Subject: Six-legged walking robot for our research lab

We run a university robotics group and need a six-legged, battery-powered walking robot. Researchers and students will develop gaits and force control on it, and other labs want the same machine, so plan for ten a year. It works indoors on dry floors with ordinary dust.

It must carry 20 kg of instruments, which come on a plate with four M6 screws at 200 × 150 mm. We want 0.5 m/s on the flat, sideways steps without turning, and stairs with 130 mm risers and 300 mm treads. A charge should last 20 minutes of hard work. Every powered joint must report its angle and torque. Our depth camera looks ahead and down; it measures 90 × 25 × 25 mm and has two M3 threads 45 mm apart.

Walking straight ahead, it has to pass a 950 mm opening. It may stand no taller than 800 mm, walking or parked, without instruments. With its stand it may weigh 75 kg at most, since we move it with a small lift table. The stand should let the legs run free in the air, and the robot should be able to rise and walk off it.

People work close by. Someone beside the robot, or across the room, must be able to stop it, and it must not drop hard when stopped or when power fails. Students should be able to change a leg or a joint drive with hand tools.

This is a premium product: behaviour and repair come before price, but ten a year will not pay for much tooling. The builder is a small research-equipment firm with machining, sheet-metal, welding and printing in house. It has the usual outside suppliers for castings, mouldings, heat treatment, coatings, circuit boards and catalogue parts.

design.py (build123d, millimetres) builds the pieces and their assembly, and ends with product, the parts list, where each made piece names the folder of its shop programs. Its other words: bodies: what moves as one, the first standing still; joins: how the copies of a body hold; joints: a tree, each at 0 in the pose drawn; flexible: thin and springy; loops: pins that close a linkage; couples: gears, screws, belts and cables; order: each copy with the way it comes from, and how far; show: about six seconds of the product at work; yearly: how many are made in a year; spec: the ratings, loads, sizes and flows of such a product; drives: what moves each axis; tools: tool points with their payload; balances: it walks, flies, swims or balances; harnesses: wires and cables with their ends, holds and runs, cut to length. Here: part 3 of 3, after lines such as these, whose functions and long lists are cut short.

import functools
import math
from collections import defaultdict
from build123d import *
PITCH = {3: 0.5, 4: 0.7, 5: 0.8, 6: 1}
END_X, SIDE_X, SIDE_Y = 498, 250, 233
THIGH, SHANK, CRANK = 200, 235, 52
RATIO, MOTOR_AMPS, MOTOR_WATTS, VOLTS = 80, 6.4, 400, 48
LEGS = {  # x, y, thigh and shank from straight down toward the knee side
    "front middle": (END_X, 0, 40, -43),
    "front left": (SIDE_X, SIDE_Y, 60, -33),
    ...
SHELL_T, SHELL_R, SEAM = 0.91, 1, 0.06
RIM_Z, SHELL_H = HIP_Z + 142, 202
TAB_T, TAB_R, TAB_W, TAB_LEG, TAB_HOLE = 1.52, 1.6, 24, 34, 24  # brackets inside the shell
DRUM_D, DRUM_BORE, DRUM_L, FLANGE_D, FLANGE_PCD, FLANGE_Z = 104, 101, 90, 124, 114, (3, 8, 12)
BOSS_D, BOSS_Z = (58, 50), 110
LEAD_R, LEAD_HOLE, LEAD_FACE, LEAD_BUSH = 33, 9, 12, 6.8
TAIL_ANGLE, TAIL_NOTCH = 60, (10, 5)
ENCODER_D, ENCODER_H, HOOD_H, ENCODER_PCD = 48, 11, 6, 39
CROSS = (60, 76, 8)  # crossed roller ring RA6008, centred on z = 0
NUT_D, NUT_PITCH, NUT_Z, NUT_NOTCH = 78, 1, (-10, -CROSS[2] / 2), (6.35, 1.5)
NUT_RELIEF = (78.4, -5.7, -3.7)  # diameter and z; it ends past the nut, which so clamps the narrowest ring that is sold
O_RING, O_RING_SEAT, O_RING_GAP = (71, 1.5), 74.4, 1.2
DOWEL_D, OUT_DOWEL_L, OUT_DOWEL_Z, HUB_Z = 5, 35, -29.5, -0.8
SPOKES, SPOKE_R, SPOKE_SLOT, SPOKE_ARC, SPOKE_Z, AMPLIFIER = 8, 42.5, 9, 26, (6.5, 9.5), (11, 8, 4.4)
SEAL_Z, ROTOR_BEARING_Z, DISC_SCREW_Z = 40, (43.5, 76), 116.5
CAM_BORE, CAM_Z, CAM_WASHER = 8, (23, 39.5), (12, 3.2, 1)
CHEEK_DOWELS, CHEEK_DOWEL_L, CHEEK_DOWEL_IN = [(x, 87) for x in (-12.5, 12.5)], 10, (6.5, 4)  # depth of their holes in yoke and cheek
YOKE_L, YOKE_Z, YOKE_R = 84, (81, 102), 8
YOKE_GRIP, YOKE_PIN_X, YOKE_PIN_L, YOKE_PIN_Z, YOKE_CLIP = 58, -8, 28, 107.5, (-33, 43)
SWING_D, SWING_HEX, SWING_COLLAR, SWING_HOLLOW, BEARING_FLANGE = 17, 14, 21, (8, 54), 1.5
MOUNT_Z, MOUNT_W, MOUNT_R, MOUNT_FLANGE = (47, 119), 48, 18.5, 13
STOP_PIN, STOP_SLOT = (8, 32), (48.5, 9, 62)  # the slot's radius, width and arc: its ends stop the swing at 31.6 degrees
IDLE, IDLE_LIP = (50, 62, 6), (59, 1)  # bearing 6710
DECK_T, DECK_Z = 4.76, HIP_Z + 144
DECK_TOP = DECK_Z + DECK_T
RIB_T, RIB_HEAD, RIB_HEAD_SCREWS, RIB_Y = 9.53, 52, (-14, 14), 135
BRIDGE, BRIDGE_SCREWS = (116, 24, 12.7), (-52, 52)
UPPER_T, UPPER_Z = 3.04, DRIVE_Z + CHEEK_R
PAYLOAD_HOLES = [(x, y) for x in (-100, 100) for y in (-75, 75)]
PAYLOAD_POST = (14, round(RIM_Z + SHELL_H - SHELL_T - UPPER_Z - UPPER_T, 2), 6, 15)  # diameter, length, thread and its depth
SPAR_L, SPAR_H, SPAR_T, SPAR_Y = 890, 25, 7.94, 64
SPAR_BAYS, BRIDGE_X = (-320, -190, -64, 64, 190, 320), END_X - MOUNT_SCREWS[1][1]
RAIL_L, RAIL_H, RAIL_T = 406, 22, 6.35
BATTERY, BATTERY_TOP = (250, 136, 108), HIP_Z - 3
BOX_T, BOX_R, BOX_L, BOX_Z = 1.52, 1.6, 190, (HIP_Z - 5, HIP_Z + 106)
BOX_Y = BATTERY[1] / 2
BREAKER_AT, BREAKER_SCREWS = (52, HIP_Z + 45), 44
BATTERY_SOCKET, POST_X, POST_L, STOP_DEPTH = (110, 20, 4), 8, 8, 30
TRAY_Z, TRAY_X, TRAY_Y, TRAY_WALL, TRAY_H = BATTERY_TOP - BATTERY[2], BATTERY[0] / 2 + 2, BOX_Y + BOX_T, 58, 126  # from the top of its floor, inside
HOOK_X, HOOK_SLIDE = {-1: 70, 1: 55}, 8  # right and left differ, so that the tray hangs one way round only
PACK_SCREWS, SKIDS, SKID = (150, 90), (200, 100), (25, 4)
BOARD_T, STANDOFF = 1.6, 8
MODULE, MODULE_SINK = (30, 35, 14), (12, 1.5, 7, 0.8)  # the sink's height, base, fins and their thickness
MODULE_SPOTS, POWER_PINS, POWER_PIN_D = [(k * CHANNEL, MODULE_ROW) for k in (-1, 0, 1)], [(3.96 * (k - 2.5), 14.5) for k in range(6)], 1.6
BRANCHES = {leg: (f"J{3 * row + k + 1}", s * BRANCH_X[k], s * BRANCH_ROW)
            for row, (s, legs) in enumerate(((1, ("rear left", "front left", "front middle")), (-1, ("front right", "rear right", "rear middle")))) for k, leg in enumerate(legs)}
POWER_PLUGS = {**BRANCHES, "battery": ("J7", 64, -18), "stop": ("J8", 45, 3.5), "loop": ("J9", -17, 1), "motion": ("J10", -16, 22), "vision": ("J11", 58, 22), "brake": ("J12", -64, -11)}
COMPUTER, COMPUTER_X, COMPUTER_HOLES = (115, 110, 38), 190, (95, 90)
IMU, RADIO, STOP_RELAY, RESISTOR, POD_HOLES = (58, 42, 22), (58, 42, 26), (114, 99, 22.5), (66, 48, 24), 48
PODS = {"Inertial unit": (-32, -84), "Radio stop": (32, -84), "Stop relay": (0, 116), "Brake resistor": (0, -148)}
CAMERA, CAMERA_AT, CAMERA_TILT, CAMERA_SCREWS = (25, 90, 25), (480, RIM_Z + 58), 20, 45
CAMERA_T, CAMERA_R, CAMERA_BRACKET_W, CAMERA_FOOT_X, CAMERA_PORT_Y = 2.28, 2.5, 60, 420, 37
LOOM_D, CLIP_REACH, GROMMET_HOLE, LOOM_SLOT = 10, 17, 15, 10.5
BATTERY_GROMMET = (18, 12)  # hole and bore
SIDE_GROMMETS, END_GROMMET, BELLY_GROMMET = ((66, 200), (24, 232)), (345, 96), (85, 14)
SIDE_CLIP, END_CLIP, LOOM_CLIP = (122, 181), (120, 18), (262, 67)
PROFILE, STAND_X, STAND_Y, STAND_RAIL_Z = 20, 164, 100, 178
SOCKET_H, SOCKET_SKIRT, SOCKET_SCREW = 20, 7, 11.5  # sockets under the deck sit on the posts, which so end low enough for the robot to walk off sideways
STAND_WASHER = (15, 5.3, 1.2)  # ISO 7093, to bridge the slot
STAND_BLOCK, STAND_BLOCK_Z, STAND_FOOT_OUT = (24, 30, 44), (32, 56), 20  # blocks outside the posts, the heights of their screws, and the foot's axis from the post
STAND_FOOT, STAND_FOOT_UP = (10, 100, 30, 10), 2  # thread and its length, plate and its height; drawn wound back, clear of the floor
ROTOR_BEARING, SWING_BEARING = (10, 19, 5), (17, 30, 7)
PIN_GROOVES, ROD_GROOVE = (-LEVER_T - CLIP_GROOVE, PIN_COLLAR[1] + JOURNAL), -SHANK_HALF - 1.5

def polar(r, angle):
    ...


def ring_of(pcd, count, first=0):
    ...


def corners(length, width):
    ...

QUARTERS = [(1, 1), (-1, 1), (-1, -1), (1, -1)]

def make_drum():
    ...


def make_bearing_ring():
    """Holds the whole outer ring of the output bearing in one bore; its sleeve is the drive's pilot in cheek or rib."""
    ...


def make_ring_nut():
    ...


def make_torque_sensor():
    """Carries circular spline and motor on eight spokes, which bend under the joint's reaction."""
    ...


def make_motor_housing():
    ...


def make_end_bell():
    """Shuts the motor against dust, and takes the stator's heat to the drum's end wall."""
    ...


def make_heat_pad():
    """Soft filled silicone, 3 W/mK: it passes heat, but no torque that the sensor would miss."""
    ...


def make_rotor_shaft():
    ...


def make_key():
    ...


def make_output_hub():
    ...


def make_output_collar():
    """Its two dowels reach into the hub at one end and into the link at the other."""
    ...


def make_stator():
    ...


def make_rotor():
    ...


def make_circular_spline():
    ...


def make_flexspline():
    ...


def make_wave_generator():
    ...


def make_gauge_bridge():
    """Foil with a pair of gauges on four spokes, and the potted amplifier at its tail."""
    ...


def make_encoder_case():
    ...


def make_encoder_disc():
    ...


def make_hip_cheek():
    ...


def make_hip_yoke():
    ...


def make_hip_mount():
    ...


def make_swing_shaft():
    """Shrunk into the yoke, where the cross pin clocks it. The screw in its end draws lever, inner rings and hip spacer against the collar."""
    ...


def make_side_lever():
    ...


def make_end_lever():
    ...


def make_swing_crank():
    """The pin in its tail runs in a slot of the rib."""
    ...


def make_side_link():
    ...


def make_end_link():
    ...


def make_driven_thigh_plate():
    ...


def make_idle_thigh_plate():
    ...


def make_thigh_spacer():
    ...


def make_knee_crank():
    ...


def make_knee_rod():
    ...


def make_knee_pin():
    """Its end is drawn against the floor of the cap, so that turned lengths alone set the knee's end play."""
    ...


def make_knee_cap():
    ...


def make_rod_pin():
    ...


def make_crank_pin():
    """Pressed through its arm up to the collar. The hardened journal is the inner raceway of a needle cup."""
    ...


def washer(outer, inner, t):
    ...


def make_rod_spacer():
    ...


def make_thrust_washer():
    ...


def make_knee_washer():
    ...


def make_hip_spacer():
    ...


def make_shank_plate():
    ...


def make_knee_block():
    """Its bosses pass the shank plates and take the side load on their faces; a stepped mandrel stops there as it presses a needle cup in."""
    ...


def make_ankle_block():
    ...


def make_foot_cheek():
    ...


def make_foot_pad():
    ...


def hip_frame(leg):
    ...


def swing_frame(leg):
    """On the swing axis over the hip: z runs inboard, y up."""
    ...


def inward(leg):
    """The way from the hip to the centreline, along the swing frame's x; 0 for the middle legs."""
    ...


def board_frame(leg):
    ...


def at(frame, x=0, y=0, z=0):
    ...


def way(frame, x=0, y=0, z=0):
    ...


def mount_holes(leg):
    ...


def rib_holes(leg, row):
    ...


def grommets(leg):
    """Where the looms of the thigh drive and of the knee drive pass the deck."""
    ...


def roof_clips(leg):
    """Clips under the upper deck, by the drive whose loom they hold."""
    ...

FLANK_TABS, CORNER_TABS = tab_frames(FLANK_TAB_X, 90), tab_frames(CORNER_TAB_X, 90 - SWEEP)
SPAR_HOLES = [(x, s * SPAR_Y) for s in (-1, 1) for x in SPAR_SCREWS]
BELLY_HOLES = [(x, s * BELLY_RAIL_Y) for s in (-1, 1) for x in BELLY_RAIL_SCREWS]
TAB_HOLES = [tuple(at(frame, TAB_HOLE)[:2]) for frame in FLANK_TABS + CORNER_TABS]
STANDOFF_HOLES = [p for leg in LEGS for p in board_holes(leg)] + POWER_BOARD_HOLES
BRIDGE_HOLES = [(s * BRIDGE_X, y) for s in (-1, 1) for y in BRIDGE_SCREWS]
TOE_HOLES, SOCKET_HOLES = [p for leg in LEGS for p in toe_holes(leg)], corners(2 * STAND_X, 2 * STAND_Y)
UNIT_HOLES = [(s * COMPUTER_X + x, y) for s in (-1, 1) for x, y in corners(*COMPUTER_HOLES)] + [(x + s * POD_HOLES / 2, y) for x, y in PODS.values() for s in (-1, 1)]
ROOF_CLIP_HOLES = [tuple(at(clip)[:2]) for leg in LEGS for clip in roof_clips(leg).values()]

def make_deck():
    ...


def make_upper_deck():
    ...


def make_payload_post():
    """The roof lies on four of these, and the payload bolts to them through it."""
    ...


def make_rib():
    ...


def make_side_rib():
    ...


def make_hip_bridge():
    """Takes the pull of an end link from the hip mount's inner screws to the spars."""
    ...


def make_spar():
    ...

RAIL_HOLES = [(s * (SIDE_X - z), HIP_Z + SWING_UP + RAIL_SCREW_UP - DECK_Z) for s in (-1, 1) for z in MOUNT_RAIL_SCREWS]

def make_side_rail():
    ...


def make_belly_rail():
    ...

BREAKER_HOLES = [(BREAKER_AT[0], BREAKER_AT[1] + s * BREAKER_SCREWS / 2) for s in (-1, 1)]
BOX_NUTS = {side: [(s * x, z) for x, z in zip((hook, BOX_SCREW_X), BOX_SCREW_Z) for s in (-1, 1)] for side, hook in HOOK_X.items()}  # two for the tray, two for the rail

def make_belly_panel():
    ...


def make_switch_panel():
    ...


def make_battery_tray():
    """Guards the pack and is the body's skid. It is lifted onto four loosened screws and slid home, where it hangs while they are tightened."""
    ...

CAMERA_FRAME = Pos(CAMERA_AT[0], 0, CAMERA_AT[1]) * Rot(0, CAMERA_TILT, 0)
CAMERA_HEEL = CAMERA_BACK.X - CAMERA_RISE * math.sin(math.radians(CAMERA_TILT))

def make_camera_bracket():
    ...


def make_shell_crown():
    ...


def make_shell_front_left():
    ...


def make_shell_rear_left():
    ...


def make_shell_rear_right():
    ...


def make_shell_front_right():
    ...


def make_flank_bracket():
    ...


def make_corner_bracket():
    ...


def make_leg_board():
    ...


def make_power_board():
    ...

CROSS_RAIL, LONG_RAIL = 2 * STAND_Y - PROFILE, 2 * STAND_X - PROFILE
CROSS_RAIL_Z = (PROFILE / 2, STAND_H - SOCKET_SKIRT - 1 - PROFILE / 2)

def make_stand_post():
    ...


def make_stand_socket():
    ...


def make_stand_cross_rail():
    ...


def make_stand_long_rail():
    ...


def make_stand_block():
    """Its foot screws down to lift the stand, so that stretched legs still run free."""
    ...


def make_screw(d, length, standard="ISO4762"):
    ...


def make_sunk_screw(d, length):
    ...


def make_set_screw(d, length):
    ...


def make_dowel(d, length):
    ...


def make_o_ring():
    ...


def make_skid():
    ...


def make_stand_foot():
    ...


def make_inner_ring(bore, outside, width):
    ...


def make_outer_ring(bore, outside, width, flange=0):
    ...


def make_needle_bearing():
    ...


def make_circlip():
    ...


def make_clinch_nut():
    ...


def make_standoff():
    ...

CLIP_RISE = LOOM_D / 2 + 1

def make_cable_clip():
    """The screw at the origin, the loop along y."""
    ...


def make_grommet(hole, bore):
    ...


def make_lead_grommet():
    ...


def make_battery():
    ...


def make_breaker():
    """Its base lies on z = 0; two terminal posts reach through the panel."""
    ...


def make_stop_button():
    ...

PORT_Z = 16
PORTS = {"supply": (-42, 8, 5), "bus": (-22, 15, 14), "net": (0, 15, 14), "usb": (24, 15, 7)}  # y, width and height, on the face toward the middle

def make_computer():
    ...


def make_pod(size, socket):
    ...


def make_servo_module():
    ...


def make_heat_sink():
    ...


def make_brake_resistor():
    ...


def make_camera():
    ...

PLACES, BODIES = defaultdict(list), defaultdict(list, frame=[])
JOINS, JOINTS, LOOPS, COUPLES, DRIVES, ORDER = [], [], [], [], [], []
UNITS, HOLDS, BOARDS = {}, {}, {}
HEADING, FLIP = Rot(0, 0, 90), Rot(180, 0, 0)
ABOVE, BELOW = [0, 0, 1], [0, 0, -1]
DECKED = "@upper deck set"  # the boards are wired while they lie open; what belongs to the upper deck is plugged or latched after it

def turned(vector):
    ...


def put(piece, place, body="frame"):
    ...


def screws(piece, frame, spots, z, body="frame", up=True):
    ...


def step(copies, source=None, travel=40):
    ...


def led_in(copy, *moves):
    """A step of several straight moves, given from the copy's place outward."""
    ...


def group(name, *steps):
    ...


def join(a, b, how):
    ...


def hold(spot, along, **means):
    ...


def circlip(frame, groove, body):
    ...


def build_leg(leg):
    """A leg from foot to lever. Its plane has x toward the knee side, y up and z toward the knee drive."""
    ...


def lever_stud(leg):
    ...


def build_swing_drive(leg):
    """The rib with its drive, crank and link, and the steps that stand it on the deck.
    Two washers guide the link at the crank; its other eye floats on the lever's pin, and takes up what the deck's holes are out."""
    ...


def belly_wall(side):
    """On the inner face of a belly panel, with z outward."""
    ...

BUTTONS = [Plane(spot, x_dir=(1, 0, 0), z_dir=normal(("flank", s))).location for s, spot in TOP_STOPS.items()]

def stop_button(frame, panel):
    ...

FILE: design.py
def build_belly():
    """Gives the steps that hang the two panels under the deck, and the battery from them."""
    halves, hooks = [], []
    for s, piece in ((-1, "Switch panel"), (1, "Belly panel")):
        wall, panel, out, inner = belly_wall(s), put(piece, Rot(0, 0, 90 + 90 * s)), [0, s, 0], [0, -s, 0]
        nuts = screws("Clinch nut", wall, BOX_NUTS[s], 0, up=False)
        for nut in nuts:
            join(nut, panel, "press")
        steps = [step(panel), step(nuts, inner, 10)]
        if s < 0:
            steps += [step(put("Main breaker", wall * Pos(*BREAKER_AT, BOX_T)), out), step(screws("Screw M3x8", wall, BREAKER_HOLES, 0, up=False), inner)]
        halves.append(step(group(f"{piece.lower()} set", *steps, step(put("Belly rail", wall * Pos(0, DECK_Z, BOX_T + RIB_T / 2)), out, 10),
                                 step(screws("Screw M4x14", wall, BOX_NUTS[s][2:], BOX_T + RIB_T), out, 20)), BELOW, 60))
        hooks.append(step(screws("Screw M4x8", wall, BOX_NUTS[s][:2], 2 * BOX_T), out, 15))
    floor = Pos(0, 0, TRAY_Z)
    tray, skids = put("Battery tray", floor), screws("Skid", floor, corners(*SKIDS), -BOX_T)
    for skid in skids:
        join(skid, tray, "glue")
    pack = group("battery set", step(tray), step(skids, BELOW, 10), step(put("Battery", Pos(0, 0, BATTERY_TOP)), ABOVE, 130),
                 step(screws("Button screw M4x8", floor, corners(*PACK_SCREWS), -BOX_T, up=False), BELOW, 15))
    return [*halves, step(screws("Screw M5x16", Location(), BELLY_HOLES, DECK_TOP), ABOVE, 20), led_in(pack, (HOOK_SLIDE, 0, 0), (0, 0, -40)), *hooks]


UPPER_TOP = Pos(0, 0, UPPER_Z + UPPER_T)
VISION, MOTION = UPPER_TOP * Pos(COMPUTER_X, 0), UPPER_TOP * Pos(-COMPUTER_X, 0) * Rot(0, 0, 180)
POD_FRAMES = {name: UPPER_TOP * Pos(x, y) * Rot(0, 0, 180 * (y < 0)) for name, (x, y) in PODS.items()}  # their sockets face the middle


def build_leg_board(leg):
    frame = board_frame(leg)
    BOARDS[leg], modules, sinks = put("Leg board", frame), screws("Servo module", frame, MODULE_SPOTS, BOARD_T), screws("Heat sink", frame, MODULE_SPOTS, BOARD_T + MODULE[2])
    for module, sink in zip(modules, sinks):
        join(module, BOARDS[leg], "solder")
        join(sink, module, "glue")
    return group(f"{leg} board set", step(BOARDS[leg]), step(modules, ABOVE, 20), step(sinks, ABOVE, 20))


def build_upper_deck():
    units = [put("Vision computer", VISION), put("Motion computer", MOTION), *(put(*pod) for pod in POD_FRAMES.items())]
    clips, bolts = [], []
    for leg in LEGS:
        for drive, frame in roof_clips(leg).items():
            clips.append(put("Cable clip", frame))
            bolts.append(put("Screw M4x6", frame * Pos(0, 0, 1)))
            HOLDS[leg, drive, "roof"] = hold(at(frame, CLIP_REACH, 0, CLIP_RISE), way(hip_frame(leg), x=-1), by=clips[-1], after=DECKED)
    deck, nuts = put("Upper deck", Pos(0, 0, UPPER_Z)), screws("Clinch nut", UPPER_TOP, ROOF_CLIP_HOLES, 0)
    for nut in nuts:
        join(nut, deck, "press")
    bolts += screws("Screw M6x16", Location(), PAYLOAD_HOLES, UPPER_Z, up=False)
    return group("upper deck set", step(deck), step(nuts, ABOVE, 10), step(units + screws("Payload post", UPPER_TOP, PAYLOAD_HOLES, PAYLOAD_POST[1] / 2), ABOVE, 15),
                 step(screws("Screw M3x8", Location(), UNIT_HOLES, UPPER_Z, up=False) + clips, BELOW, 15), step(bolts, BELOW, 15))


def build_shell():
    """TIG-welded at its seams, its rim rounded off, and anodised; the brackets are bonded in afterwards, with the deck as their jig."""
    crown = put("Shell crown", Location())
    panels = [put(f"Shell {name}", Location()) for name in ("front left", "rear left", "rear right", "front right")]
    steps = [step(crown)] + [step(panel, [sx, sy, 1], 30) for panel, (sx, sy) in zip(panels, QUARTERS)]
    for a, b in [(panel, crown) for panel in panels] + [(panels[0], panels[3]), (panels[1], panels[2])]:
        join(a, b, "weld")
    for piece, frames, hosts in (("Flank bracket", FLANK_TABS, [crown] * 4), ("Corner bracket", CORNER_TABS, panels)):
        for frame, host in zip(frames, hosts):
            tab, nut = put(piece, frame), put("Clinch nut", frame * Pos(TAB_HOLE, 0, TAB_T))
            join(nut, tab, "press")
            join(tab, host, "glue")
            steps.append(step(group(f"{tab.lower()} set", step(tab), step(nut, ABOVE, 3)), way(frame, x=1), 30))
    return group("shell", *steps, *[s for frame in BUTTONS for s in stop_button(frame, SHELL_T)])


def stand_bolts(frames, source):
    return [step([put("Stand washer", frame) for frame in frames], source), step([put("Button screw M5x30", frame * Pos(0, 0, STAND_WASHER[2])) for frame in frames], source)]


def stand_foot(sx, sy):
    """The steps that bolt a block to a post's outer side and screw its foot in."""
    x, face = sx * STAND_X, STAND_Y + PROFILE / 2
    block = put("Stand block", Pos(x, sy * face, sum(STAND_BLOCK_Z) / 2) * Rot(0, 0, 90 - 90 * sy))
    return [step(block, [0, sy, 0]), *stand_bolts([Pos(x, sy * (face - PROFILE), z) * Rot(90 * sy, 0, 0) for z in STAND_BLOCK_Z], [0, -sy, 0]),
            step(put("Stand foot", Pos(x, sy * (face + STAND_FOOT_OUT), STAND_FOOT_UP)), BELOW, 110)]


def build_stand(sockets):
    ends = []
    for sx in (-1, 1):
        rails = [put("Stand cross rail", Pos(sx * STAND_X, CROSS_RAIL / 2, z) * Rot(90, 0, 0)) for z in CROSS_RAIL_Z]
        posts = [put("Stand post", Pos(sx * STAND_X, sy * STAND_Y)) for sy in (-1, 1)]
        bolts = [stand_bolts([Pos(sx * STAND_X, sy * (STAND_Y + PROFILE / 2), z) * Rot(-90 * sy, 0, 0) for z in CROSS_RAIL_Z], [0, sy, 0]) for sy in (-1, 1)]
        feet = [s for sy in (-1, 1) for s in stand_foot(sx, sy)]
        ends.append(group(f"stand end {len(ends) + 1}", step(posts[0]), step(rails, [0, 1, 0]), *bolts[0], step(posts[1], [0, 1, 0]), *bolts[1], *feet))
        for post in posts:
            join(sockets.pop(0), post, "rests")
    rails = [put("Stand long rail", Pos(-LONG_RAIL / 2, sy * STAND_Y, STAND_RAIL_Z) * Rot(0, 90, 0)) for sy in (-1, 1)]
    bolts = [stand_bolts([Pos(sx * (STAND_X + PROFILE / 2), sy * STAND_Y, STAND_RAIL_Z) * Rot(0, 90 * sx, 0) for sy in (-1, 1)], [sx, 0, 0]) for sx in (-1, 1)]
    return group("stand", step(ends[0]), step(rails, [1, 0, 0]), *bolts[0], step(ends[1], [1, 0, 0]), *bolts[1])


def build_robot():
    floor = Location()
    deck = put("Deck", Pos(0, 0, DECK_Z))
    steps = [step(deck), step([put("Spar", Pos(0, s * SPAR_Y, DECK_TOP) * Rot(90, 0, 0)) for s in (-1, 1)], ABOVE),
             step(screws("Button screw M4x12", floor, SPAR_HOLES, DECK_Z, up=False), BELOW, 15),
             step([put("Hip bridge", Pos(s * BRIDGE_X, 0, DECK_TOP) * Plane.YZ.location) for s in (-1, 1)], ABOVE), step(screws("Screw M5x16", floor, BRIDGE_HOLES, DECK_Z, up=False), BELOW, 20),
             step(group("camera set", step(put("Camera bracket", Pos(CAMERA_HEEL, 0, DECK_TOP) * Rot(0, 0, 180))), step(put("Depth camera", CAMERA_FRAME), way(CAMERA_FRAME, x=1), 15),
                        step(screws("Screw M3x6", CAMERA_FRAME * Rot(0, -90, 0), ring_of(CAMERA_SCREWS, 2, 90), CAMERA[0] / 2 + CAMERA_T), way(CAMERA_FRAME, x=-1), 15)), ABOVE)]
    for leg in LEGS:
        limb, clips, bolts, rings = build_leg(leg), [], [], []
        for s, drive, spot in zip((1, -1), ("thigh", "knee"), grommets(leg)):
            screw = hip_frame(leg) * Pos(YOKE_CLIP[0], s * YOKE_CLIP[1], YOKE_Z[1] + 1)
            clip = screw * Rot(0, 0, s * 135) * FLIP
            clips.append(put("Cable clip", clip, f"{leg} hip"))
            bolts.append(put("Screw M4x8", screw, f"{leg} hip"))
            rings.append(put("Grommet", Pos(*spot, DECK_Z)))
            join(rings[-1], deck, "snap")
            HOLDS[leg, drive, "hip"] = hold(at(clip, CLIP_REACH, 0, CLIP_RISE), way(hip_frame(leg), -1, -s), by=clips[-1])
            HOLDS[leg, drive, "deck"] = hold([*spot, DECK_Z + DECK_T / 2], ABOVE, by=rings[-1])
        ORDER[-1]["steps"] += [step(clips, ABOVE, 15), step(bolts, ABOVE, 15)]
        heads = [put("Screw M6x40", Pos(x, y, DECK_TOP + BRIDGE[1])) if abs(x) == BRIDGE_X else put("Screw M6x16", Pos(x, y, DECK_TOP + CAMERA_T * (x > CAMERA_FOOT_X))) for x, y in mount_holes(leg)]
        inboard = way(swing_frame(leg), z=1)
        steps += [step(rings, ABOVE, 15), *build_swing_drive(leg), led_in(limb, Vector(inboard) * -15, (0, 0, -60)), step(heads, ABOVE, 45),
                  step(circlip(lever_stud(leg), PIN_GROOVES[1], f"{leg} hip"), inboard, 5)]
    for s in (-1, 1):
        wall = Rot(0, 0, 90 + 90 * s) * Plane.XZ.offset(SIDE_Y + MOUNT_W / 2).location * Pos(0, DECK_Z)
        steps += [step(put("Side rail", wall), [0, s, 0], 15), step(screws("Screw M5x16", wall, RAIL_HOLES, RAIL_T), [0, s, 0], 20)]
    BOARDS["power"] = put("Power board", Pos(0, 0, DECK_TOP + STANDOFF))
    ring = put("Battery grommet", Pos(*BELLY_GROMMET, DECK_Z))
    join(ring, deck, "snap")
    HOLDS["battery"] = hold([*BELLY_GROMMET, DECK_Z + DECK_T / 2], ABOVE, by=ring)
    sockets = screws("Stand socket", floor, SOCKET_HOLES, DECK_Z)
    steps += [step(sockets, BELOW, 30), step(screws("Screw M5x16", floor, SOCKET_HOLES, DECK_Z - SOCKET_SCREW, up=False), BELOW), step(ring, ABOVE, 15), *build_belly(),
              step(screws("Standoff", floor, STANDOFF_HOLES, DECK_TOP), ABOVE, 15), *(step(board, ABOVE, 140) for board in (BOARDS["power"], *map(build_leg_board, LEGS))),
              step(screws("Screw M3x6", floor, STANDOFF_HOLES, DECK_TOP + STANDOFF + BOARD_T), ABOVE, 15),
              step(build_upper_deck(), ABOVE), step(screws("Screw M5x12", floor, [p for leg in LEGS for p in rib_holes(leg, RIB_HEAD_SCREWS)], UPPER_Z + UPPER_T), ABOVE, 20),
              step(build_shell(), ABOVE, 220), step(screws("Screw M4x10", floor, TAB_HOLES, DECK_Z, up=False), BELOW, 100),
              step(screws("Roof plug", floor, PAYLOAD_HOLES, RIM_Z + SHELL_H), ABOVE, 20), step(build_stand(list(sockets)), BELOW, 540)]  # the robot is lowered onto its stand
    ORDER.extend(steps)


build_robot()


# Rails: BAT 48 V 30 A (45 A for seconds), battery through the main breaker to the power board, on 6 mm2.
#   +48V 48 V, behind DC relay K1; six branches fused at 25 A, each the rating of a leg's three motors, feed the leg boards ("... supply").
#     The motion computer keeps the sum of the six within the breaker's curve.
#     Above 57.8 V a chopper, fused at 10 A, puts the brake resistor across it ("Brake lead"): 490 W.
#   +48VL 48 V, fused at 4 A ahead of the relay: converters, the servo modules' logic and, fused again at 1.5 A, the precharge.
#   +24VM 24 V 1.3 A and +24VV 24 V 1 A, from U1 and U2 of the power board: motion computer with the stop circuit, and vision computer.
#   +5V 5 V 0.5 A, from U1 of each leg board: three encoders and three gauge amplifiers. Camera and inertial unit live on USB.
# Each drive's motor, winding thermistor, encoder and torque gauges reach one servo module of its leg's board through one loom ("... loom").
#   The module allows the 14 A of peak torque for 2 s, which warms a 0.75 mm2 core by 4 K. There are no holding brakes and no fans.
# Both stop buttons and the radio stop lie in series in the two channels of the stop relay ("Stop loop", "Stop lead"). When one opens,
#   RUN drops at once, and the drives sit the robot down on its skids; 3 s later one contact drops K1, and another ENABLE, the modules' safe torque off.
#   Only the radio's start button resets the relay. The modules report the bus voltage, so the motion computer finds a K1 that has stuck.
# Whenever ENABLE is down, a flat pack or tripped breaker included, the leg boards short the motors' phases, and the body sinks at about 0.1 m/s.
# The screens of a loom's two signal cables end on pin 11 of its plug, and are listed as no cores

HARNESSES = []
SLEEVE = "black sleeve"
LEG_SUPPLY = ["+48V"] * 3 + ["+48VL", "ENABLE"] + ["GND"] * 4 + ["RUN"]
LOOP_PLUG = ["+24VM", "GND", "+24VM", "RUN", "LOOP", "HOLD", "+24VM", "ENABLE", "STOP1", "STOP2", "STOP3", "STOP4", "+24VM", "GND"]


def end(on, by, frame, spot, out, row=(1, 0, 0), **more):
    return {"on": on, "by": by, "at": turned(at(frame, *spot)), "out": turned(way(frame, *out)), "row": turned(way(frame, *row)), **more}


def port(computer, name, by):
    return end(f"{computer} computer-1", by, VISION if computer == "Vision" else MOTION, (-COMPUTER[0] / 2 - 1, PORTS[name][0], PORT_Z), (-1, 0, 0), (0, 1, 0), after=DECKED)


def pod_port(name, size, by):
    return end(f"{name}-1", by, POD_FRAMES[name], (0, -size[1] / 2 - 1, size[2] / 2), (0, -1, 0), after=DECKED)


def power_plug(name):
    return {"board": BOARDS["power"], "ref": POWER_PLUGS[name][0]}


def led(length, *points, sx=1, sy=1):
    """A run's free length, and where the fitter leads it; heights are taken from the top of the deck."""
    return [length, *(turned((sx * x, sy * y, DECK_TOP + z)) for x, y, z in points)]


def harness(name, ends, runs, **more):
    HARNESSES.append({"name": name[0].upper() + name[1:], "after": f"Screw M3x6-{len(PLACES['Screw M3x6'])}", "ends": ends, "runs": runs, **more})


def loom(leg, drive, n, tail, holds, runs):
    unit = UNITS[f"{leg} {drive}"]
    frame = unit["frame"]
    cores = lambda *pins: [[net, str(k), str(pin), colour, 0.1] for k, ((net, pin), colour) in enumerate(zip(pins, ("red", "black", "green", "yellow")), 1)]
    harness(f"{leg} {drive} loom",
            {"motor": end(unit["motor"][0], "lead", frame, (0, LEAD_R, DRUM_L), ABOVE),
             "encoder": end(unit["encoder"], "lead", frame, (0, 0, BOSS_Z + ENCODER_H + HOOD_H / 2), (0, 1, 0)),
             "gauges": end(unit["gauges"], "lead", frame, *tail, (*polar(1, TAIL_ANGLE + 90), 0)),
             "plug": {"board": BOARDS[leg], "ref": f"J{n}", "keyed": "a numbered sleeve on each loom"}}, runs, holds=holds,
            cables=[{"kind": "3x0.75+2x0.08 robot cable, black", "d": 5.7, "from": "motor", "to": "plug",
                     "cores": [[f"{phase}{n}", str(k + 1), str(k + 8), colour, MOTOR_AMPS] for k, (phase, colour) in enumerate(zip("UVW", ("black", "brown", "grey")))]
                     + [[f"NTC{n}", "4", "14", "white 0.08 mm2", 0.01], ["GND", "5", "7", "blue 0.08 mm2", 0.01]]},
                    {"kind": "4x0.08 screened robot cable, white", "d": 3.8, "from": "encoder", "to": "plug", "cores": cores(("+5V", 1), ("GND", 2), (f"DP{n}", 3), (f"DN{n}", 4))},
                    {"kind": "4x0.08 screened robot cable, black", "d": 2.8, "from": "gauges", "to": "plug", "cores": cores(("+5V", 5), ("GND", 6), (f"TP{n}", 12), (f"TN{n}", 13))}])


MOTOR_DRAW = round(MOTOR_WATTS / VOLTS, 1)
SUPPLY_WIRES = [*[("AWG16 silicone red", MOTOR_DRAW)] * 3, ("AWG22 silicone orange", 0.2), ("AWG22 silicone yellow", 0.05),
                *[("AWG16 silicone black", MOTOR_DRAW)] * 4, ("AWG22 silicone white", 0.05)]

def wire_leg(leg):
    x, y = LEGS[leg][:2]
    sx, sy, hip = math.copysign(1, x), math.copysign(1, y or x), hip_frame(leg)
    here, channel = functools.partial(led, sx=sx, sy=sy), lambda outward: 2 + round(outward * sx * sy)
    for s, drive in ((1, "thigh"), (-1, "knee")):
        near = lambda length, *points: [length, *(turned(at(hip, px, s * py, pz)) for px, py, pz in points)]
        holds = {"fork": hold(at(hip, -42, s * 114, 67), way(hip, 0.75, -s, 0.5)), "hip": HOLDS[leg, drive, "hip"], "deck": HOLDS[leg, drive, "deck"]}
        if not y:
            holds["roof"], n = HOLDS[leg, drive, "roof"], channel(s)
            trunk = [*near(179, (-85, 50, 85), (-137, 84, 91)), "deck", *here(185, (340, s * 96, 55), (315, s * 85, 105)), "roof", *here(215, (190, s * 60, 118), (128, s * 40, 85))]
        elif s == inward(leg):
            n, trunk = channel(1), [*near(245, (-95, 40, 84), (-150, 26, 76), (-208, 6, 96)), "deck", *here(150, (24, 226, 45), (23, 196, 70))]
        else:
            n, trunk = channel(0), [*near(210, (-85, 54, 82), (-135, 68, 78), (-178, 46, 104)), "deck", *here(190, (64, 196, 50), (46, 163, 86))]
        loom(leg, drive, n, ((*polar(FLANGE_D / 2, TAIL_ANGLE), FLANGE_Z[1] + AMPLIFIER[2] / 2), (*polar(1, TAIL_ANGLE), 0)), holds,
             [["motor", *near(106, (-33, 164, 36), (-55, 145, 53)), "fork"],
              ["encoder", *near(126, (-28, 171, 23), (-57, 144, 43)), "fork"],
              {"via": ["fork", *near(75, (-29, 80, 87)), "hip"], "cover": "orange shrink"},
              ["gauges", *(near(110, (-64, 72, 48), (-46, 84, 74), (-34, 72, 92)) if s > 0 else near(75, (-6, 68, 82), (-24, 70, 96))), "hip"],
              {"via": ["hip", *trunk, "plug"], "cover": SLEEVE}])

    if y:
        fork = hold((sx * 218, sy * 193, DECK_TOP + 109), (-sx, -0.3 * sy, 0.3))
        motor, encoder, neck = here(102, (266, 183, 80), (245, 197, 99)), here(110, (274, 165, 74), (252, 188, 97)), here(100, (170, 184, 121))
        gauges = [*here(150 + 25 * inward(leg), (200, 188 + 8 * inward(leg), 85 - 20 * inward(leg)), (186, 180, 123)), "roof"]
        trunk = here(200, (85, 168, 122), (50, 118, 108), (26, 95, 72))
    else:
        fork = hold((sx * 150, sy * END_CLIP[1], DECK_TOP + 120), (-sx, 0, 0.35))
        motor, encoder, neck, gauges, trunk = here(82, (205, 16, 96)), here(80, (180, 14, 100)), [31], [*here(160, (220, 6, 123)), "fork"], here(125, (92, 14, 110), (100, 5, 72))
    loom(leg, "swing", channel(-bool(y)), ((*polar(FLANGE_PCD / 2, TAIL_ANGLE), FLANGE_Z[1] + AMPLIFIER[2]), ABOVE), {"fork": fork, "roof": HOLDS[leg, "swing", "roof"]},
         [["motor", *motor, "fork"], ["encoder", *encoder, "fork"], {"via": ["fork", *neck, "roof"], "cover": SLEEVE},
          ["gauges", *gauges], {"via": ["roof", *trunk, "plug"], "cover": SLEEVE}])

    branch = list(BRANCHES).index(leg) + 1
    harness(f"{leg} supply", {"power": {**power_plug(leg), "keyed": "all six are alike"}, "leg": {"board": BOARDS[leg], "ref": "J4"}},
            [{"via": ["power", *(here(140 + 10 * inward(leg), (50, 84, 66)) if y else here(170, (72, 34, 62), (113, 20, 62), (150, 8, 60))), "leg"], "cover": "ties"}],
            wires=[[f"LEG{branch}>+48V" if net == "+48V" else net, f"power.{k}", f"leg.{k}", *wire] for k, (net, wire) in enumerate(zip(LEG_SUPPLY, SUPPLY_WIRES), 1)])


def wire_fieldbus():
    """EtherCAT, from the motion computer round the six leg boards."""
    pairs = list(zip(("TXP", "TXN", "RXP", "RXN"), ("yellow", "orange", "white", "blue")))
    kind = {"kind": "2x2x0.08 screened twisted pair cable, green", "d": 3.4, "from": "out", "to": "in"}
    chain = ["rear right", "front right", "front middle", "front left", "rear left", "rear middle"]
    plug = lambda leg, ref: {"board": BOARDS[leg], "ref": ref, "keyed": "labelled IN and OUT"}
    harness("Fieldbus 1", {"out": port("Motion", "bus", "RJ45"), "in": plug(chain[0], "J5")}, [["out", *led(210, (-80, 10, 135), (-72, -50, 85), (-80, -86, 48)), "in"]],
            cables=[{**kind, "cores": [[f"BUS0_{wire}", pin, str(k), colour, 0.02] for k, ((wire, colour), pin) in enumerate(zip(pairs, "1236"), 1)]}])
    for k, (a, b) in enumerate(zip(chain, chain[1:]), 2):
        (xa, ya), (_, yb) = LEGS[a][:2], LEGS[b][:2]
        sx, sy = math.copysign(1, xa), math.copysign(1, ya + yb)
        if ya == yb:
            holds = {"deck": hold((0, sy * 190, DECK_TOP + 2), (-sx, 0, 0), by="tape", on="Deck-1")}
            run = [*led(120, (60, 176, 40), sx=sx, sy=sy), "deck", *led(120, (-60, 176, 40), sx=sx, sy=sy)]
        else:
            holds, run = {}, led(150, (125, 62, 62), sx=sx, sy=sy)
        harness(f"Fieldbus {k}", {"out": plug(a, "J6"), "in": plug(b, "J5")}, [["out", *run, "in"]], holds=holds,
                cables=[{**kind, "cores": [[f"BUS3_{wire}>BUS0_{wire}", str(pin), str(pin), colour, 0.02] for pin, (wire, colour) in enumerate(pairs, 1)]}])


def wire_body():
    wall = Plane.XZ.offset(BOX_Y + BOX_T).location
    post = lambda x: end("Main breaker-1", "ferrule", wall * Pos(*BREAKER_AT), (x, 0, -POST_L), BELOW)
    harness("Battery lead", {"pack": end("Battery-1", "XT90", Pos(0, 0, BATTERY_TOP), BATTERY_SOCKET, ABOVE, (0, 1, 0)), "line": post(-POST_X), "load": post(POST_X), "power": {**power_plug("battery"), "keyed": "the deck lies between the two"}},
            [{"via": ["pack", *led(111, (109, 19, -72), (96, 16, -52)), "fork"], "cover": SLEEVE},
             ["line", *led(125, (52, -25, -98), (74, 4, -62)), "fork"], ["load", *led(118, (66, -25, -98), (80, 2, -64)), "fork"],
             {"via": ["fork", 27, "deck", *led(140, (85, 13, 54), (74, -2, 76)), "power"], "cover": "ties"}],
            holds={"fork": hold((*BELLY_GROMMET, DECK_TOP - 29), ABOVE), "deck": HOLDS["battery"]},
            wires=[[net, a, b, f"6 mm2 silicone {colour}", 30] for net, a, b, colour in (("PACK", "pack.2", "line.1", "red"), ("BAT", "load.1", "power.2", "red"), ("GND", "pack.1", "power.1", "black"))])
    button = lambda k: end(f"Stop button-{k + 1}", "JST XH 4", BUTTONS[k], (0, 0, -STOP_DEPTH), BELOW, keyed="both buttons are alike")
    harness("Stop lead", {"button": button(0), "power": power_plug("stop")},  # long enough to unplug with the shell raised 80
            [{"via": ["power", *led(280, (50, -12, 85), (66, -44, 148), (84, -78, 158), (120, -118, 146)), "button"], "cover": "twisted"}],
            wires=[[f"STOP{k}", f"button.{k}", f"power.{k}", f"AWG24 silicone {colour}", 0.05] for k, colour in enumerate(("orange", "orange", "blue", "blue"), 1)])
    loop = [(net, f"power.{k}", f"relay.{k}", colour) for k, (net, colour) in enumerate(zip(LOOP_PLUG, ("red", "black", "red", "white", "brown", "grey", "red", "yellow")), 1)]
    for k, colour in ((1, "orange"), (3, "blue")):  # each channel passes right button, left button and radio
        loop += [(f"STOP{k}", f"relay.{8 + k}", f"power.{8 + k}", colour), (f"STOP{k + 1}", f"power.{9 + k}", f"button.{k}", colour),
                 (f"RADIO{k}", f"button.{k + 1}", f"radio.{2 + k}", colour), (f"RADIO{k + 1}", f"radio.{3 + k}", f"relay.{9 + k}", colour)]
    loop += [("+24VM", "power.13", "radio.1", "red"), ("GND", "power.14", "radio.2", "black"), ("START1", "relay.13", "radio.7", "green"), ("START2", "radio.8", "relay.14", "green")]
    harness("Stop loop", {"power": power_plug("loop"), "relay": pod_port("Stop relay", STOP_RELAY, "pluggable 3.81 14"), "radio": pod_port("Radio stop", RADIO, "JST XH 8"), "button": button(1)},
            [{"via": ["power", 85, "fork"], "cover": SLEEVE}, {"via": ["fork", *led(90, (-8, 16, 140)), "relay"], "cover": "ties"}, {"via": ["fork", *led(100, (14, -22, 136)), "radio"], "cover": SLEEVE},
             {"via": ["fork", *led(255, (22, 14, 146), (60, 40, 170), (78, 70, 168), (88, 96, 156), (120, 118, 146)), "button"], "cover": SLEEVE}],
            holds={"fork": hold((*POWER_PLUGS["loop"][1:], DECK_TOP + 105), ABOVE)},
            wires=[[net, a, b, f"AWG24 silicone {colour}", 0.3] for net, a, b, colour in loop])
    harness("Brake lead", {"resistor": end("Brake resistor-1", "lead", POD_FRAMES["Brake resistor"], (RESISTOR[0] / 2, 0, 10), (1, 0, 0), (0, 1, 0)), "power": {**power_plug("brake"), "after": DECKED}},
            [{"via": ["resistor", *led(105, (-66, -138, 143)), "deck", *led(150, (-72, -46, 132), (-65, -16, 80)), "power"], "cover": "twisted"}], after=DECKED,
            holds={"deck": hold((-76, -76, UPPER_Z + UPPER_T + 3), (0, 1, 0), by="tape", on="Upper deck-1")},
            wires=[[net, f"resistor.{k}", f"power.{k}", "AWG16 silicone white", 8.5] for k, net in enumerate(("DUMP", "BRAKE"), 1)])
    for computer, run in (("Motion", led(195, (-24, 26, 80), (-85, 40, 146))), ("Vision", led(195, (56, 18, 85), (85, -36, 144)))):
        harness(f"{computer} supply", {"power": power_plug(computer.lower()), "port": port(computer, "supply", "Micro-Fit 2x1")}, [{"via": ["power", *run, "port"], "cover": "twisted"}],
                wires=[[f"+24V{computer[0]}", "power.1", "port.1", "AWG20 silicone red", 1], ["GND", "power.2", "port.2", "AWG20 silicone black", 1]])
    harness("Computer link", {"a": port("Motion", "net", "RJ45"), "b": port("Vision", "net", "RJ45")}, [["a", *led(221, (0, -8, 152)), "b"]], after=DECKED,
            cables=[{"kind": "Cat6 slim patch cable", "d": 3.8, "from": "a", "to": "b", "amps": 0.02}])
    harness("Inertial lead", {"a": pod_port("Inertial unit", IMU, "micro USB"), "b": port("Motion", "usb", "USB-A")},
            [["a", *led(95, (-50, -20, 148)), "b"]], after=DECKED, cables=[{"kind": "USB cable", "d": 3.5, "from": "a", "to": "b", "amps": 0.2}])
    harness("Camera lead", {"a": port("Vision", "usb", "USB-A"), "b": end("Depth camera-1", "USB-C", CAMERA_FRAME, (0, CAMERA_PORT_Y, -CAMERA[2] / 2), BELOW, (0, 1, 0))},
            [["a", *led(225, (84, 36, 135), (105, 50, 88), (150, 56, 48)), "aft", 72, "fore", *led(205, (345, 60, 30), (385, 54, 30), (420, 44, 16), (450, 38, 7)), "b"]],
            holds={name: hold((x, SPAR_Y, DECK_TOP + SPAR_H + 2.2), (1, 0, 0), tie="Spar-2") for name, x in (("aft", 220), ("fore", 290))},
            cables=[{"kind": "USB cable", "d": 3.8, "from": "a", "to": "b", "amps": 0.7}])


for name in LEGS:
    wire_leg(name)
wire_fieldbus()
wire_body()



TRIPODS = (("front middle", "rear left", "rear right"), ("rear middle", "front left", "front right"))
STRIDE, STANCE, STEP_HEIGHT = 75, 365, 70


def foot_at(leg, forward, down, sideways=0):
    """Joint values that put a foot so far ahead of its hip and under it, with the leg tilted sideways."""
    x, _, thigh_angle, shank_angle = LEGS[leg]
    ahead = math.copysign(1, x)
    reach = math.hypot(forward, down)
    lift = math.degrees(math.atan2(ahead * forward, down) + math.acos((THIGH ** 2 + reach ** 2 - SHANK ** 2) / (2 * THIGH * reach)))
    knee = math.degrees(math.acos((THIGH ** 2 + SHANK ** 2 - reach ** 2) / (2 * THIGH * SHANK)))
    return {f"{leg} thigh": round(lift - thigh_angle, 1), f"{leg} knee": round(knee - 180 + thigh_angle - shank_angle, 1), f"{leg} swing": ahead * sideways}


def gait(first, second, seconds=0.4):
    return {"move": {k: v for tripod, foot in zip(TRIPODS, (first, second)) for leg in tripod for k, v in foot_at(leg, *foot).items()}, "seconds": seconds}


RAISED = STANCE - STEP_HEIGHT
SHOW = 2 * [gait((-STRIDE, STANCE), (STRIDE, STANCE)), gait((0, RAISED), (0, STANCE)), gait((STRIDE, STANCE), (-STRIDE, STANCE)), gait((0, STANCE), (0, RAISED))] + [
    gait((0, STANCE, -10), (0, STANCE, 10)), gait((0, RAISED), (0, STANCE)), gait((0, STANCE, 10), (0, STANCE, -10)), gait((0, STANCE), (0, STANCE)),
    {"move": foot_at("front middle", 40, 200), "seconds": 0.5}, {"move": foot_at("front middle", 190, STANCE - 130), "seconds": 0.5},
    {"move": foot_at("front middle", -130, STANCE), "seconds": 0.8}]


def copies(name, piece):
    return [place * piece for place in PLACES[name]]


if __name__ == "__main__":
    assembly = Compound(children=[
        *copies("Shell crown", make_shell_crown()),  # Shell crown
        *copies("Shell front left", make_shell_front_left()),  # Shell front left
        *copies("Shell rear left", make_shell_rear_left()),  # Shell rear left
        *copies("Shell rear right", make_shell_rear_right()),  # Shell rear right
        *copies("Shell front right", make_shell_front_right()),  # Shell front right
        *copies("Flank bracket", make_flank_bracket()),  # Flank bracket
        *copies("Corner bracket", make_corner_bracket()),  # Corner bracket
        *copies("Camera bracket", make_camera_bracket()),  # Camera bracket
        *copies("Belly panel", make_belly_panel()),  # Belly panel
        *copies("Switch panel", make_switch_panel()),  # Switch panel
        *copies("Battery tray", make_battery_tray()),  # Battery tray
        *copies("Upper deck", make_upper_deck()),  # Upper deck
        *copies("Rib", make_rib()),  # Rib
        *copies("Side rib", make_side_rib()),  # Side rib
        *copies("Hip bridge", make_hip_bridge()),  # Hip bridge
        *copies("Spar", make_spar()),  # Spar
        *copies("Side rail", make_side_rail()),  # Side rail
        *copies("Belly rail", make_belly_rail()),  # Belly rail
        *copies("Hip mount", make_hip_mount()),  # Hip mount
        *copies("Drum", make_drum()),  # Drum
        *copies("Knee block", make_knee_block()),  # Knee block
        *copies("Ankle block", make_ankle_block()),  # Ankle block
        *copies("Hip yoke", make_hip_yoke()),  # Hip yoke
        *copies("Foot cheek", make_foot_cheek()),  # Foot cheek
        *copies("Thigh spacer", make_thigh_spacer()),  # Thigh spacer
        *copies("Hip spacer", make_hip_spacer()),  # Hip spacer
        *copies("Payload post", make_payload_post()),  # Payload post
        *copies("Motor housing", make_motor_housing()),  # Motor housing
        *copies("End bell", make_end_bell()),  # End bell
        *copies("Deck", make_deck()),  # Deck
        *copies("Hip cheek", make_hip_cheek()),  # Hip cheek
        *copies("Bearing ring", make_bearing_ring()),  # Bearing ring
        *copies("Ring nut", make_ring_nut()),  # Ring nut
        *copies("Torque sensor", make_torque_sensor()),  # Torque sensor
        *copies("Output hub", make_output_hub()),  # Output hub
        *copies("Output collar", make_output_collar()),  # Output collar
        *copies("Driven thigh plate", make_driven_thigh_plate()),  # Driven thigh plate
        *copies("Idle thigh plate", make_idle_thigh_plate()),  # Idle thigh plate
        *copies("Knee rod", make_knee_rod()),  # Knee rod
        *copies("Shank plate", make_shank_plate()),  # Shank plate
        *copies("Side link", make_side_link()),  # Side link
        *copies("End link", make_end_link()),  # End link
        *copies("Side lever", make_side_lever()),  # Side lever
        *copies("End lever", make_end_lever()),  # End lever
        *copies("Swing crank", make_swing_crank()),  # Swing crank
        *copies("Knee crank", make_knee_crank()),  # Knee crank
        *copies("Stand post", make_stand_post()),  # Stand post
        *copies("Stand cross rail", make_stand_cross_rail()),  # Stand cross rail
        *copies("Stand long rail", make_stand_long_rail()),  # Stand long rail
        *copies("Stand block", make_stand_block()),  # Stand block
        *copies("Rotor shaft", make_rotor_shaft()),  # Rotor shaft
        *copies("Knee pin", make_knee_pin()),  # Knee pin
        *copies("Knee cap", make_knee_cap()),  # Knee cap
        *copies("Swing shaft", make_swing_shaft()),  # Swing shaft
        *copies("Rod pin", make_rod_pin()),  # Rod pin
        *copies("Crank pin", make_crank_pin()),  # Crank pin
        *copies("Rod spacer", make_rod_spacer()),  # Rod spacer
        *copies("Knee washer", make_knee_washer()),  # Knee washer
        *copies("Thrust washer", make_thrust_washer()),  # Thrust washer
        *copies("Stand socket", make_stand_socket()),  # Stand socket
        *copies("Heat pad", make_heat_pad()),  # Heat pad
        *copies("Foot pad", make_foot_pad()),  # Foot pad
        *copies("Leg board", make_leg_board()),  # Leg board
        *copies("Power board", make_power_board()),  # Power board
        *copies("Stator", make_stator()),  # Stator
        *copies("Rotor", make_rotor()),  # Rotor
        *copies("Circular spline", make_circular_spline()),  # Circular spline
        *copies("Flexspline", make_flexspline()),  # Flexspline
        *copies("Wave generator", make_wave_generator()),  # Wave generator
        *copies("Output bearing inner ring", make_inner_ring(*CROSS)),  # Output bearing inner ring
        *copies("Output bearing outer ring", make_outer_ring(*CROSS)),  # Output bearing outer ring
        *copies("Idle bearing inner ring", make_inner_ring(*IDLE)),  # Idle bearing inner ring
        *copies("Idle bearing outer ring", make_outer_ring(*IDLE)),  # Idle bearing outer ring
        *copies("Swing bearing inner ring", make_inner_ring(*SWING_BEARING)),  # Swing bearing inner ring
        *copies("Swing bearing outer ring", make_outer_ring(*SWING_BEARING, flange=BEARING_FLANGE)),  # Swing bearing outer ring
        *copies("Encoder", make_encoder_case()),  # Encoder
        *copies("Encoder disc", make_encoder_disc()),  # Encoder disc
        *copies("Gauge bridge", make_gauge_bridge()),  # Gauge bridge
        *copies("Needle bearing", make_needle_bearing()),  # Needle bearing
        *copies("Lever washer", washer(18, 6.4, 1.6)),  # Lever washer
        *copies("Stand washer", washer(*STAND_WASHER)),  # Stand washer
        *copies("Rotor bearing inner ring", make_inner_ring(*ROTOR_BEARING)),  # Rotor bearing inner ring
        *copies("Rotor bearing outer ring", make_outer_ring(*ROTOR_BEARING)),  # Rotor bearing outer ring
        *copies("Screw M3x6", make_screw(3, 6)),  # Screw M3x6
        *copies("Screw M5x12", make_screw(5, 12)),  # Screw M5x12
        *copies("Screw M3x8", make_screw(3, 8)),  # Screw M3x8
        *copies("Screw M3x16", make_screw(3, 16)),  # Screw M3x16
        *copies("Screw M4x18", make_screw(4, 18)),  # Screw M4x18
        *copies("Screw M5x16", make_screw(5, 16)),  # Screw M5x16
        *copies("Screw M5x40", make_screw(5, 40)),  # Screw M5x40
        *copies("Screw M4x12", make_screw(4, 12)),  # Screw M4x12
        *copies("Screw M6x16", make_screw(6, 16)),  # Screw M6x16
        *copies("Screw M6x40", make_screw(6, 40)),  # Screw M6x40
        *copies("Screw M4x8", make_screw(4, 8)),  # Screw M4x8
        *copies("Screw M4x14", make_screw(4, 14)),  # Screw M4x14
        *copies("Screw M4x6", make_screw(4, 6)),  # Screw M4x6
        *copies("Screw M4x10", make_screw(4, 10)),  # Screw M4x10
        *copies("Button screw M4x12", make_screw(4, 12, "ISO7380")),  # Button screw M4x12
        *copies("Button screw M3x8", make_screw(3, 8, "ISO7380")),  # Button screw M3x8
        *copies("Button screw M5x30", make_screw(5, 30, "ISO7380")),  # Button screw M5x30
        *copies("Button screw M4x8", make_screw(4, 8, "ISO7380")),  # Button screw M4x8
        *copies("Sunk screw M3x12", make_sunk_screw(3, 12)),  # Sunk screw M3x12
        *copies("Sunk screw M5x12", make_sunk_screw(5, 12)),  # Sunk screw M5x12
        *copies("Sunk screw M5x16", make_sunk_screw(5, 16)),  # Sunk screw M5x16
        *copies("Set screw", make_set_screw(3, 6)),  # Set screw
        *copies("Roof plug", make_set_screw(6, 10)),  # Roof plug
        *copies("Dowel", make_dowel(6, YOKE_PIN_L)),  # Dowel
        *copies("Output dowel", make_dowel(DOWEL_D, OUT_DOWEL_L)),  # Output dowel
        *copies("Cheek dowel", make_dowel(DOWEL_D, CHEEK_DOWEL_L)),  # Cheek dowel
        *copies("Stop pin", make_dowel(*STOP_PIN)),  # Stop pin
        *copies("Key", make_key()),  # Key
        *copies("Cam washer", washer(*CAM_WASHER)),  # Cam washer
        *copies("Circlip", make_circlip()),  # Circlip
        *copies("Grease seal", make_o_ring()),  # Grease seal
        *copies("Skid", make_skid()),  # Skid
        *copies("Stand foot", make_stand_foot()),  # Stand foot
        *copies("Clinch nut", make_clinch_nut()),  # Clinch nut
        *copies("Shaft seal", washer(17.08, 9.9, 3)),  # Shaft seal
        *copies("Wave spring", washer(18.6, 15, 0.8)),  # Wave spring
        *copies("Standoff", make_standoff()),  # Standoff
        *copies("Cable clip", make_cable_clip()),  # Cable clip
        *copies("Grommet", make_grommet(GROMMET_HOLE, LOOM_D)),  # Grommet
        *copies("Battery grommet", make_grommet(*BATTERY_GROMMET)),  # Battery grommet
        *copies("Lead grommet", make_lead_grommet()),  # Lead grommet
        *copies("Battery", make_battery()),  # Battery
        *copies("Main breaker", make_breaker()),  # Main breaker
        *copies("Stop button", make_stop_button()),  # Stop button
        *copies("Button nut", washer(29, 22, 5)),  # Button nut
        *copies("Motion computer", make_computer()),  # Motion computer
        *copies("Vision computer", make_computer()),  # Vision computer
        *copies("Inertial unit", make_pod(IMU, 14)),  # Inertial unit
        *copies("Radio stop", make_pod(RADIO, 25)),  # Radio stop
        *copies("Stop relay", make_pod(STOP_RELAY, 57)),  # Stop relay
        *copies("Servo module", make_servo_module()),  # Servo module
        *copies("Heat sink", make_heat_sink()),  # Heat sink
        *copies("Brake resistor", make_brake_resistor()),  # Brake resistor
        *copies("Depth camera", make_camera()),  # Depth camera
    ])


def made(material, finish, *names, **more):
    return {name: {"folder": name.lower().replace(" ", "_"), "material": material, "finish": finish, **more} for name in names}


def unit(bought, finish, **grams):
    return {name.replace("_", " "): {"bought": bought, "finish": finish, "grams": g} for name, g in grams.items()}


def threads(d, ways, male=False, pitch=None):
    return [{"male": male, "d": d, "pitch": pitch or PITCH[d], "from": list(a), "to": list(b)} for a, b in ways]


def base_threads(holes):
    return threads(3, [((x, y, 0), (x, y, 7)) for x, y in holes])


GOLD, SHELL_GOLD, BRIGHT, BLACK = "#b0984a anodised aluminium", "#e0b818 anodised aluminium", "aluminium", "#1c1c1e anodised aluminium"
MOTOR, REDUCER = "frameless brushless motor 76 x 24, 48 V 400 W, 0.8 Nm, 2 Nm peak, 4000 rpm, with thermistor", "strain wave reducer set CSG-20-80-2A, hub bored 8 with keyway, 44 Nm, 96 Nm peak"
ENCODER = "absolute encoder, 17 bit multi-turn, RS-485, 5 V, 48 x 17, 8 mm bore"

product = {
    "name": "Hexapod walking robot",
    "yearly": 10,
    "pieces": {
        **made("aluminium 5052-H32", SHELL_GOLD, "Shell crown", "Shell front left", "Shell rear left", "Shell rear right", "Shell front right"),
        **made("aluminium 5052-H32", BRIGHT, "Flank bracket", "Corner bracket", "Camera bracket"),
        **made("aluminium 5052-H32", "black paint", "Belly panel", "Switch panel", "Battery tray"),
        **made("aluminium 6061-T6", GOLD, "Upper deck", "Rib", "Side rib", "Hip bridge", "Spar", "Side rail", "Belly rail", "Hip mount", "Drum", "Knee block", "Ankle block"),
        **made("aluminium 6061-T6", BRIGHT, "Hip yoke", "Foot cheek", "Thigh spacer", "Hip spacer", "Payload post", "Stand block"),
        **made("aluminium 6061-T6", BLACK, "Motor housing", "End bell"),
        **made("aluminium 7075-T6", GOLD, "Deck", "Hip cheek", "Torque sensor", "Output hub", "Output collar", "Driven thigh plate", "Idle thigh plate",
               "Knee rod", "Shank plate", "Side link", "End link", "Side lever", "End lever", "Swing crank", "Knee crank"),
        **made("aluminium 7075-T6", GOLD, "Bearing ring", threads=threads(NUT_D, [((0, 0, NUT_Z[0]), (0, 0, NUT_RELIEF[1]))], False, NUT_PITCH)),
        **made("aluminium 7075-T6", GOLD, "Ring nut", threads=threads(NUT_D, [((0, 0, NUT_Z[0]), (0, 0, NUT_Z[1]))], True, NUT_PITCH)),
        **made("aluminium 6063-T6", BRIGHT, "Stand post", "Stand cross rail", "Stand long rail"),
        **made("stainless steel 303", "stainless steel", "Rotor shaft", "Knee cap"),
        **made("alloy steel 42CrMo4", "blackened steel", "Swing shaft"),  # from bar that is sold quenched and tempered
        **made("case-hardening steel 16MnCr5", "blackened steel", "Rod pin", "Crank pin"),
        **made("case-hardening steel 16MnCr5", "zinc steel", "Knee pin"),
        **made("acetal (POM)", "black plastic", "Rod spacer", "Knee washer", "Thrust washer", "Stand socket"),
        **made("silicone", "grey rubber", "Heat pad"),
        **made("rubber NR", "#2b2622 rubber", "Foot pad"),
        **made("FR4", "green plastic", "Leg board", "Power board"),
        **unit(MOTOR, "copper", Stator=215),
        **unit(MOTOR, "steel", Rotor=85),
        **unit(REDUCER, "steel", Circular_spline=100, Flexspline=50, Wave_generator=130),
        **unit("crossed roller bearing RA6008UU, 60 x 76 x 8, sealed", "steel", Output_bearing_inner_ring=35, Output_bearing_outer_ring=55),
        **unit("ball bearing 6710-2RS, 50 x 62 x 6", "steel", Idle_bearing_inner_ring=13, Idle_bearing_outer_ring=23),
        **unit("flanged ball bearing F6903-2RS, 17 x 30 x 7", "steel", Swing_bearing_inner_ring=6, Swing_bearing_outer_ring=13),
        **unit(ENCODER, "#9aa0a2 plastic", Encoder=40),
        "Encoder disc": {"bought": ENCODER, "finish": BRIGHT, "grams": 8, "threads": threads(3, [((0, 10, DISC_SCREW_Z), (0, 4, DISC_SCREW_Z))])},
        **unit("strain gauge full bridge on foil with potted amplifier, 5 V", "#c87828 plastic", Gauge_bridge=3),
        **unit("needle bearing HK1210, 12 x 16 x 10", "steel", Needle_bearing=5),
        **unit("parallel key DIN 6885 A 2 x 2 x 12", "steel", Key=0.4),
        **unit("large washer M3, 12 x 1", "zinc steel", Cam_washer=0.8),
        **unit("hardened dowel pin ISO 8734, 8 x 32", "steel", Stop_pin=12.6),
        **unit("washer ISO 7093 M6, 18 x 1.6", "zinc steel", Lever_washer=3),
        **unit("washer ISO 7093 M5, 15 x 1.2", "stainless steel", Stand_washer=1.5),
        **{f"Rotor bearing {ring} ring": {"bought": "BEARING 6800"} for ring in ("inner", "outer")},
        **{name: {"bought": "ISO4762 " + name.split()[-1], "finish": "blackened steel"} for name in PLACES if name.startswith("Screw")},
        **{name: {"bought": "ISO7380 " + name.split()[-1], "finish": "stainless steel"} for name in PLACES if name.startswith("Button screw")},
        **{name: {"bought": "ISO10642 " + name.split()[-1], "finish": "stainless steel"} for name in PLACES if name.startswith("Sunk screw")},
        "Set screw": {"bought": "ISO4026 M3x6"},
        "Roof plug": {"bought": "ISO4026 M6x10", "finish": "brass"},
        "Dowel": {"bought": f"ISO2338 6x{YOKE_PIN_L}"},
        "Output dowel": {"bought": f"ISO2338 {DOWEL_D}x{OUT_DOWEL_L}"},
        "Cheek dowel": {"bought": f"ISO2338 {DOWEL_D}x{CHEEK_DOWEL_L}"},
        "Circlip": {"bought": "circlip DIN 471, 12 x 1", "material": "spring steel", "finish": "blackened steel", "flexible": True, "grams": 0.5},
        "Grease seal": {"bought": "ORING {}x{}".format(*O_RING)},
        "Skid": {"bought": "FOOT {}x{}".format(*SKID)},
        "Stand foot": {"bought": "levelling foot M10 x 100 with 30 mm plate", "finish": "zinc steel", "grams": 90,
                       "threads": threads(10, [((0, 0, STAND_FOOT[3]), (0, 0, STAND_FOOT[3] + STAND_FOOT[1]))], True, 1.5)},
        "Clinch nut": {"bought": "CLINCH M4"},
        "Shaft seal": {"bought": "shaft seal G 10 x 17 x 3", "material": "rubber NBR", "finish": "black rubber", "grams": 1},
        "Wave spring": {"bought": "wave spring washer 18.6 x 15, free height 1.6", "material": "spring steel", "finish": "steel", "flexible": True, "grams": 0.3},
        "Standoff": {"bought": "hexagon spacer M3 x 8, male-female", "finish": "brass", "grams": 1.5,
                     "threads": threads(3, [((0, 0, 0), (0, 0, -4.5))], True) + threads(3, [((0, 0, STANDOFF), (0, 0, STANDOFF - 6))])},
        "Cable clip": {"bought": "hinged cable clip 10 mm with latch, screw mount", "material": "PA6", "finish": "black plastic", "grams": 1},
        "Grommet": {"bought": "split cable grommet 15 x 10", "material": "rubber EPDM", "finish": "black rubber", "grams": 1.5},
        "Battery grommet": {"bought": "split cable grommet 18 x 12", "material": "rubber EPDM", "finish": "black rubber", "grams": 2},
        "Lead grommet": {"bought": "cable grommet 9 x 6.8", "material": "rubber EPDM", "finish": "black rubber", "grams": 0.5},
        "Battery": {"bought": "lithium-ion battery pack 48 V 15 Ah with protection board, thermistor, charge gauge, charging socket and XT90 socket", "finish": "black plastic", "grams": 3700,
                    "threads": threads(4, [((x, y, -BATTERY[2]), (x, y, 9 - BATTERY[2])) for x, y in corners(*PACK_SCREWS)])},
        "Main breaker": {"bought": "main switch and circuit breaker 58 V DC 30 A", "finish": "grey plastic", "grams": 90,
                         "threads": threads(3, [((0, s * BREAKER_SCREWS / 2, 0), (0, s * BREAKER_SCREWS / 2, 8)) for s in (-1, 1)])},
        "Stop button": {"bought": "latching stop button switch 22 mm, two normally closed contacts on a socket, 60 V 2 A", "finish": "red plastic", "grams": 30, "threads": threads(22, [((0, 0, 0), (0, 0, -12))], True, 1)},
        "Button nut": {"bought": "ring nut M22 x 1", "finish": "black plastic", "grams": 2, "threads": threads(22, [((0, 0, 0), (0, 0, 5))], False, 1)},
        "Motion computer": {"bought": "fanless real-time computer with EtherCAT master and Wi-Fi, 24 V 20 W", "finish": BLACK, "grams": 520, "threads": base_threads(corners(*COMPUTER_HOLES))},
        "Vision computer": {"bought": "fanless vision computer, 24 V 20 W", "finish": BLACK, "grams": 520, "threads": base_threads(corners(*COMPUTER_HOLES))},
        "Inertial unit": {"bought": "inertial measurement unit, USB, 5 V", "finish": "orange paint", "grams": 55, "threads": base_threads(ring_of(POD_HOLES, 2))},
        "Radio stop": {"bought": "radio stop set: hand transmitter with stop and start buttons, and receiver with two stop contacts and a start contact, 24 V 1 W", "finish": "grey plastic", "grams": 60, "threads": base_threads(ring_of(POD_HOLES, 2))},
        "Stop relay": {"bought": "two-channel safety relay with monitored start, one instant and two 3 s delayed contacts, 24 V 4 W", "finish": "yellow plastic", "grams": 200,
                       "threads": base_threads(ring_of(POD_HOLES, 2))},
        "Servo module": {"bought": "EtherCAT servo drive module with safe torque off, 100 V 15 A, 30 A peak", "finish": BLACK, "grams": 22},
        "Heat sink": {"bought": "finned heat sink 30 x 35 x 12 with thermal adhesive", "material": "aluminium 6063-T6", "finish": BLACK, "grams": 10},
        "Brake resistor": {"bought": "aluminium-housed brake resistor 6R8 with thermal fuse, 100 W on a plate and 500 W for 5 s", "finish": BRIGHT, "grams": 115,
                           "threads": base_threads(ring_of(POD_HOLES, 2))},
        "Depth camera": {"bought": "colour and depth camera 90 x 25 x 25, USB, 5 V", "finish": "dark grey plastic", "grams": 72,
                         "threads": threads(3, [((-CAMERA[0] / 2, y, 0), (5 - CAMERA[0] / 2, y, 0)) for y, _ in ring_of(CAMERA_SCREWS, 2)])},
    },
    "bodies": BODIES,
    "joins": JOINS,
    "joints": JOINTS,
    "loops": LOOPS,
    "couples": COUPLES,
    "drives": DRIVES,
    "tools": [{"on": "Payload post-1", "at": turned(at(UPPER_TOP, z=PAYLOAD_POST[1])), "payload_kg": 20}],  # all four posts share the load
    "balances": True,
    "harnesses": HARNESSES,
    "order": ORDER,
    "show": SHOW,
    "spec": {"grams": 56800, "volts": 48},
}
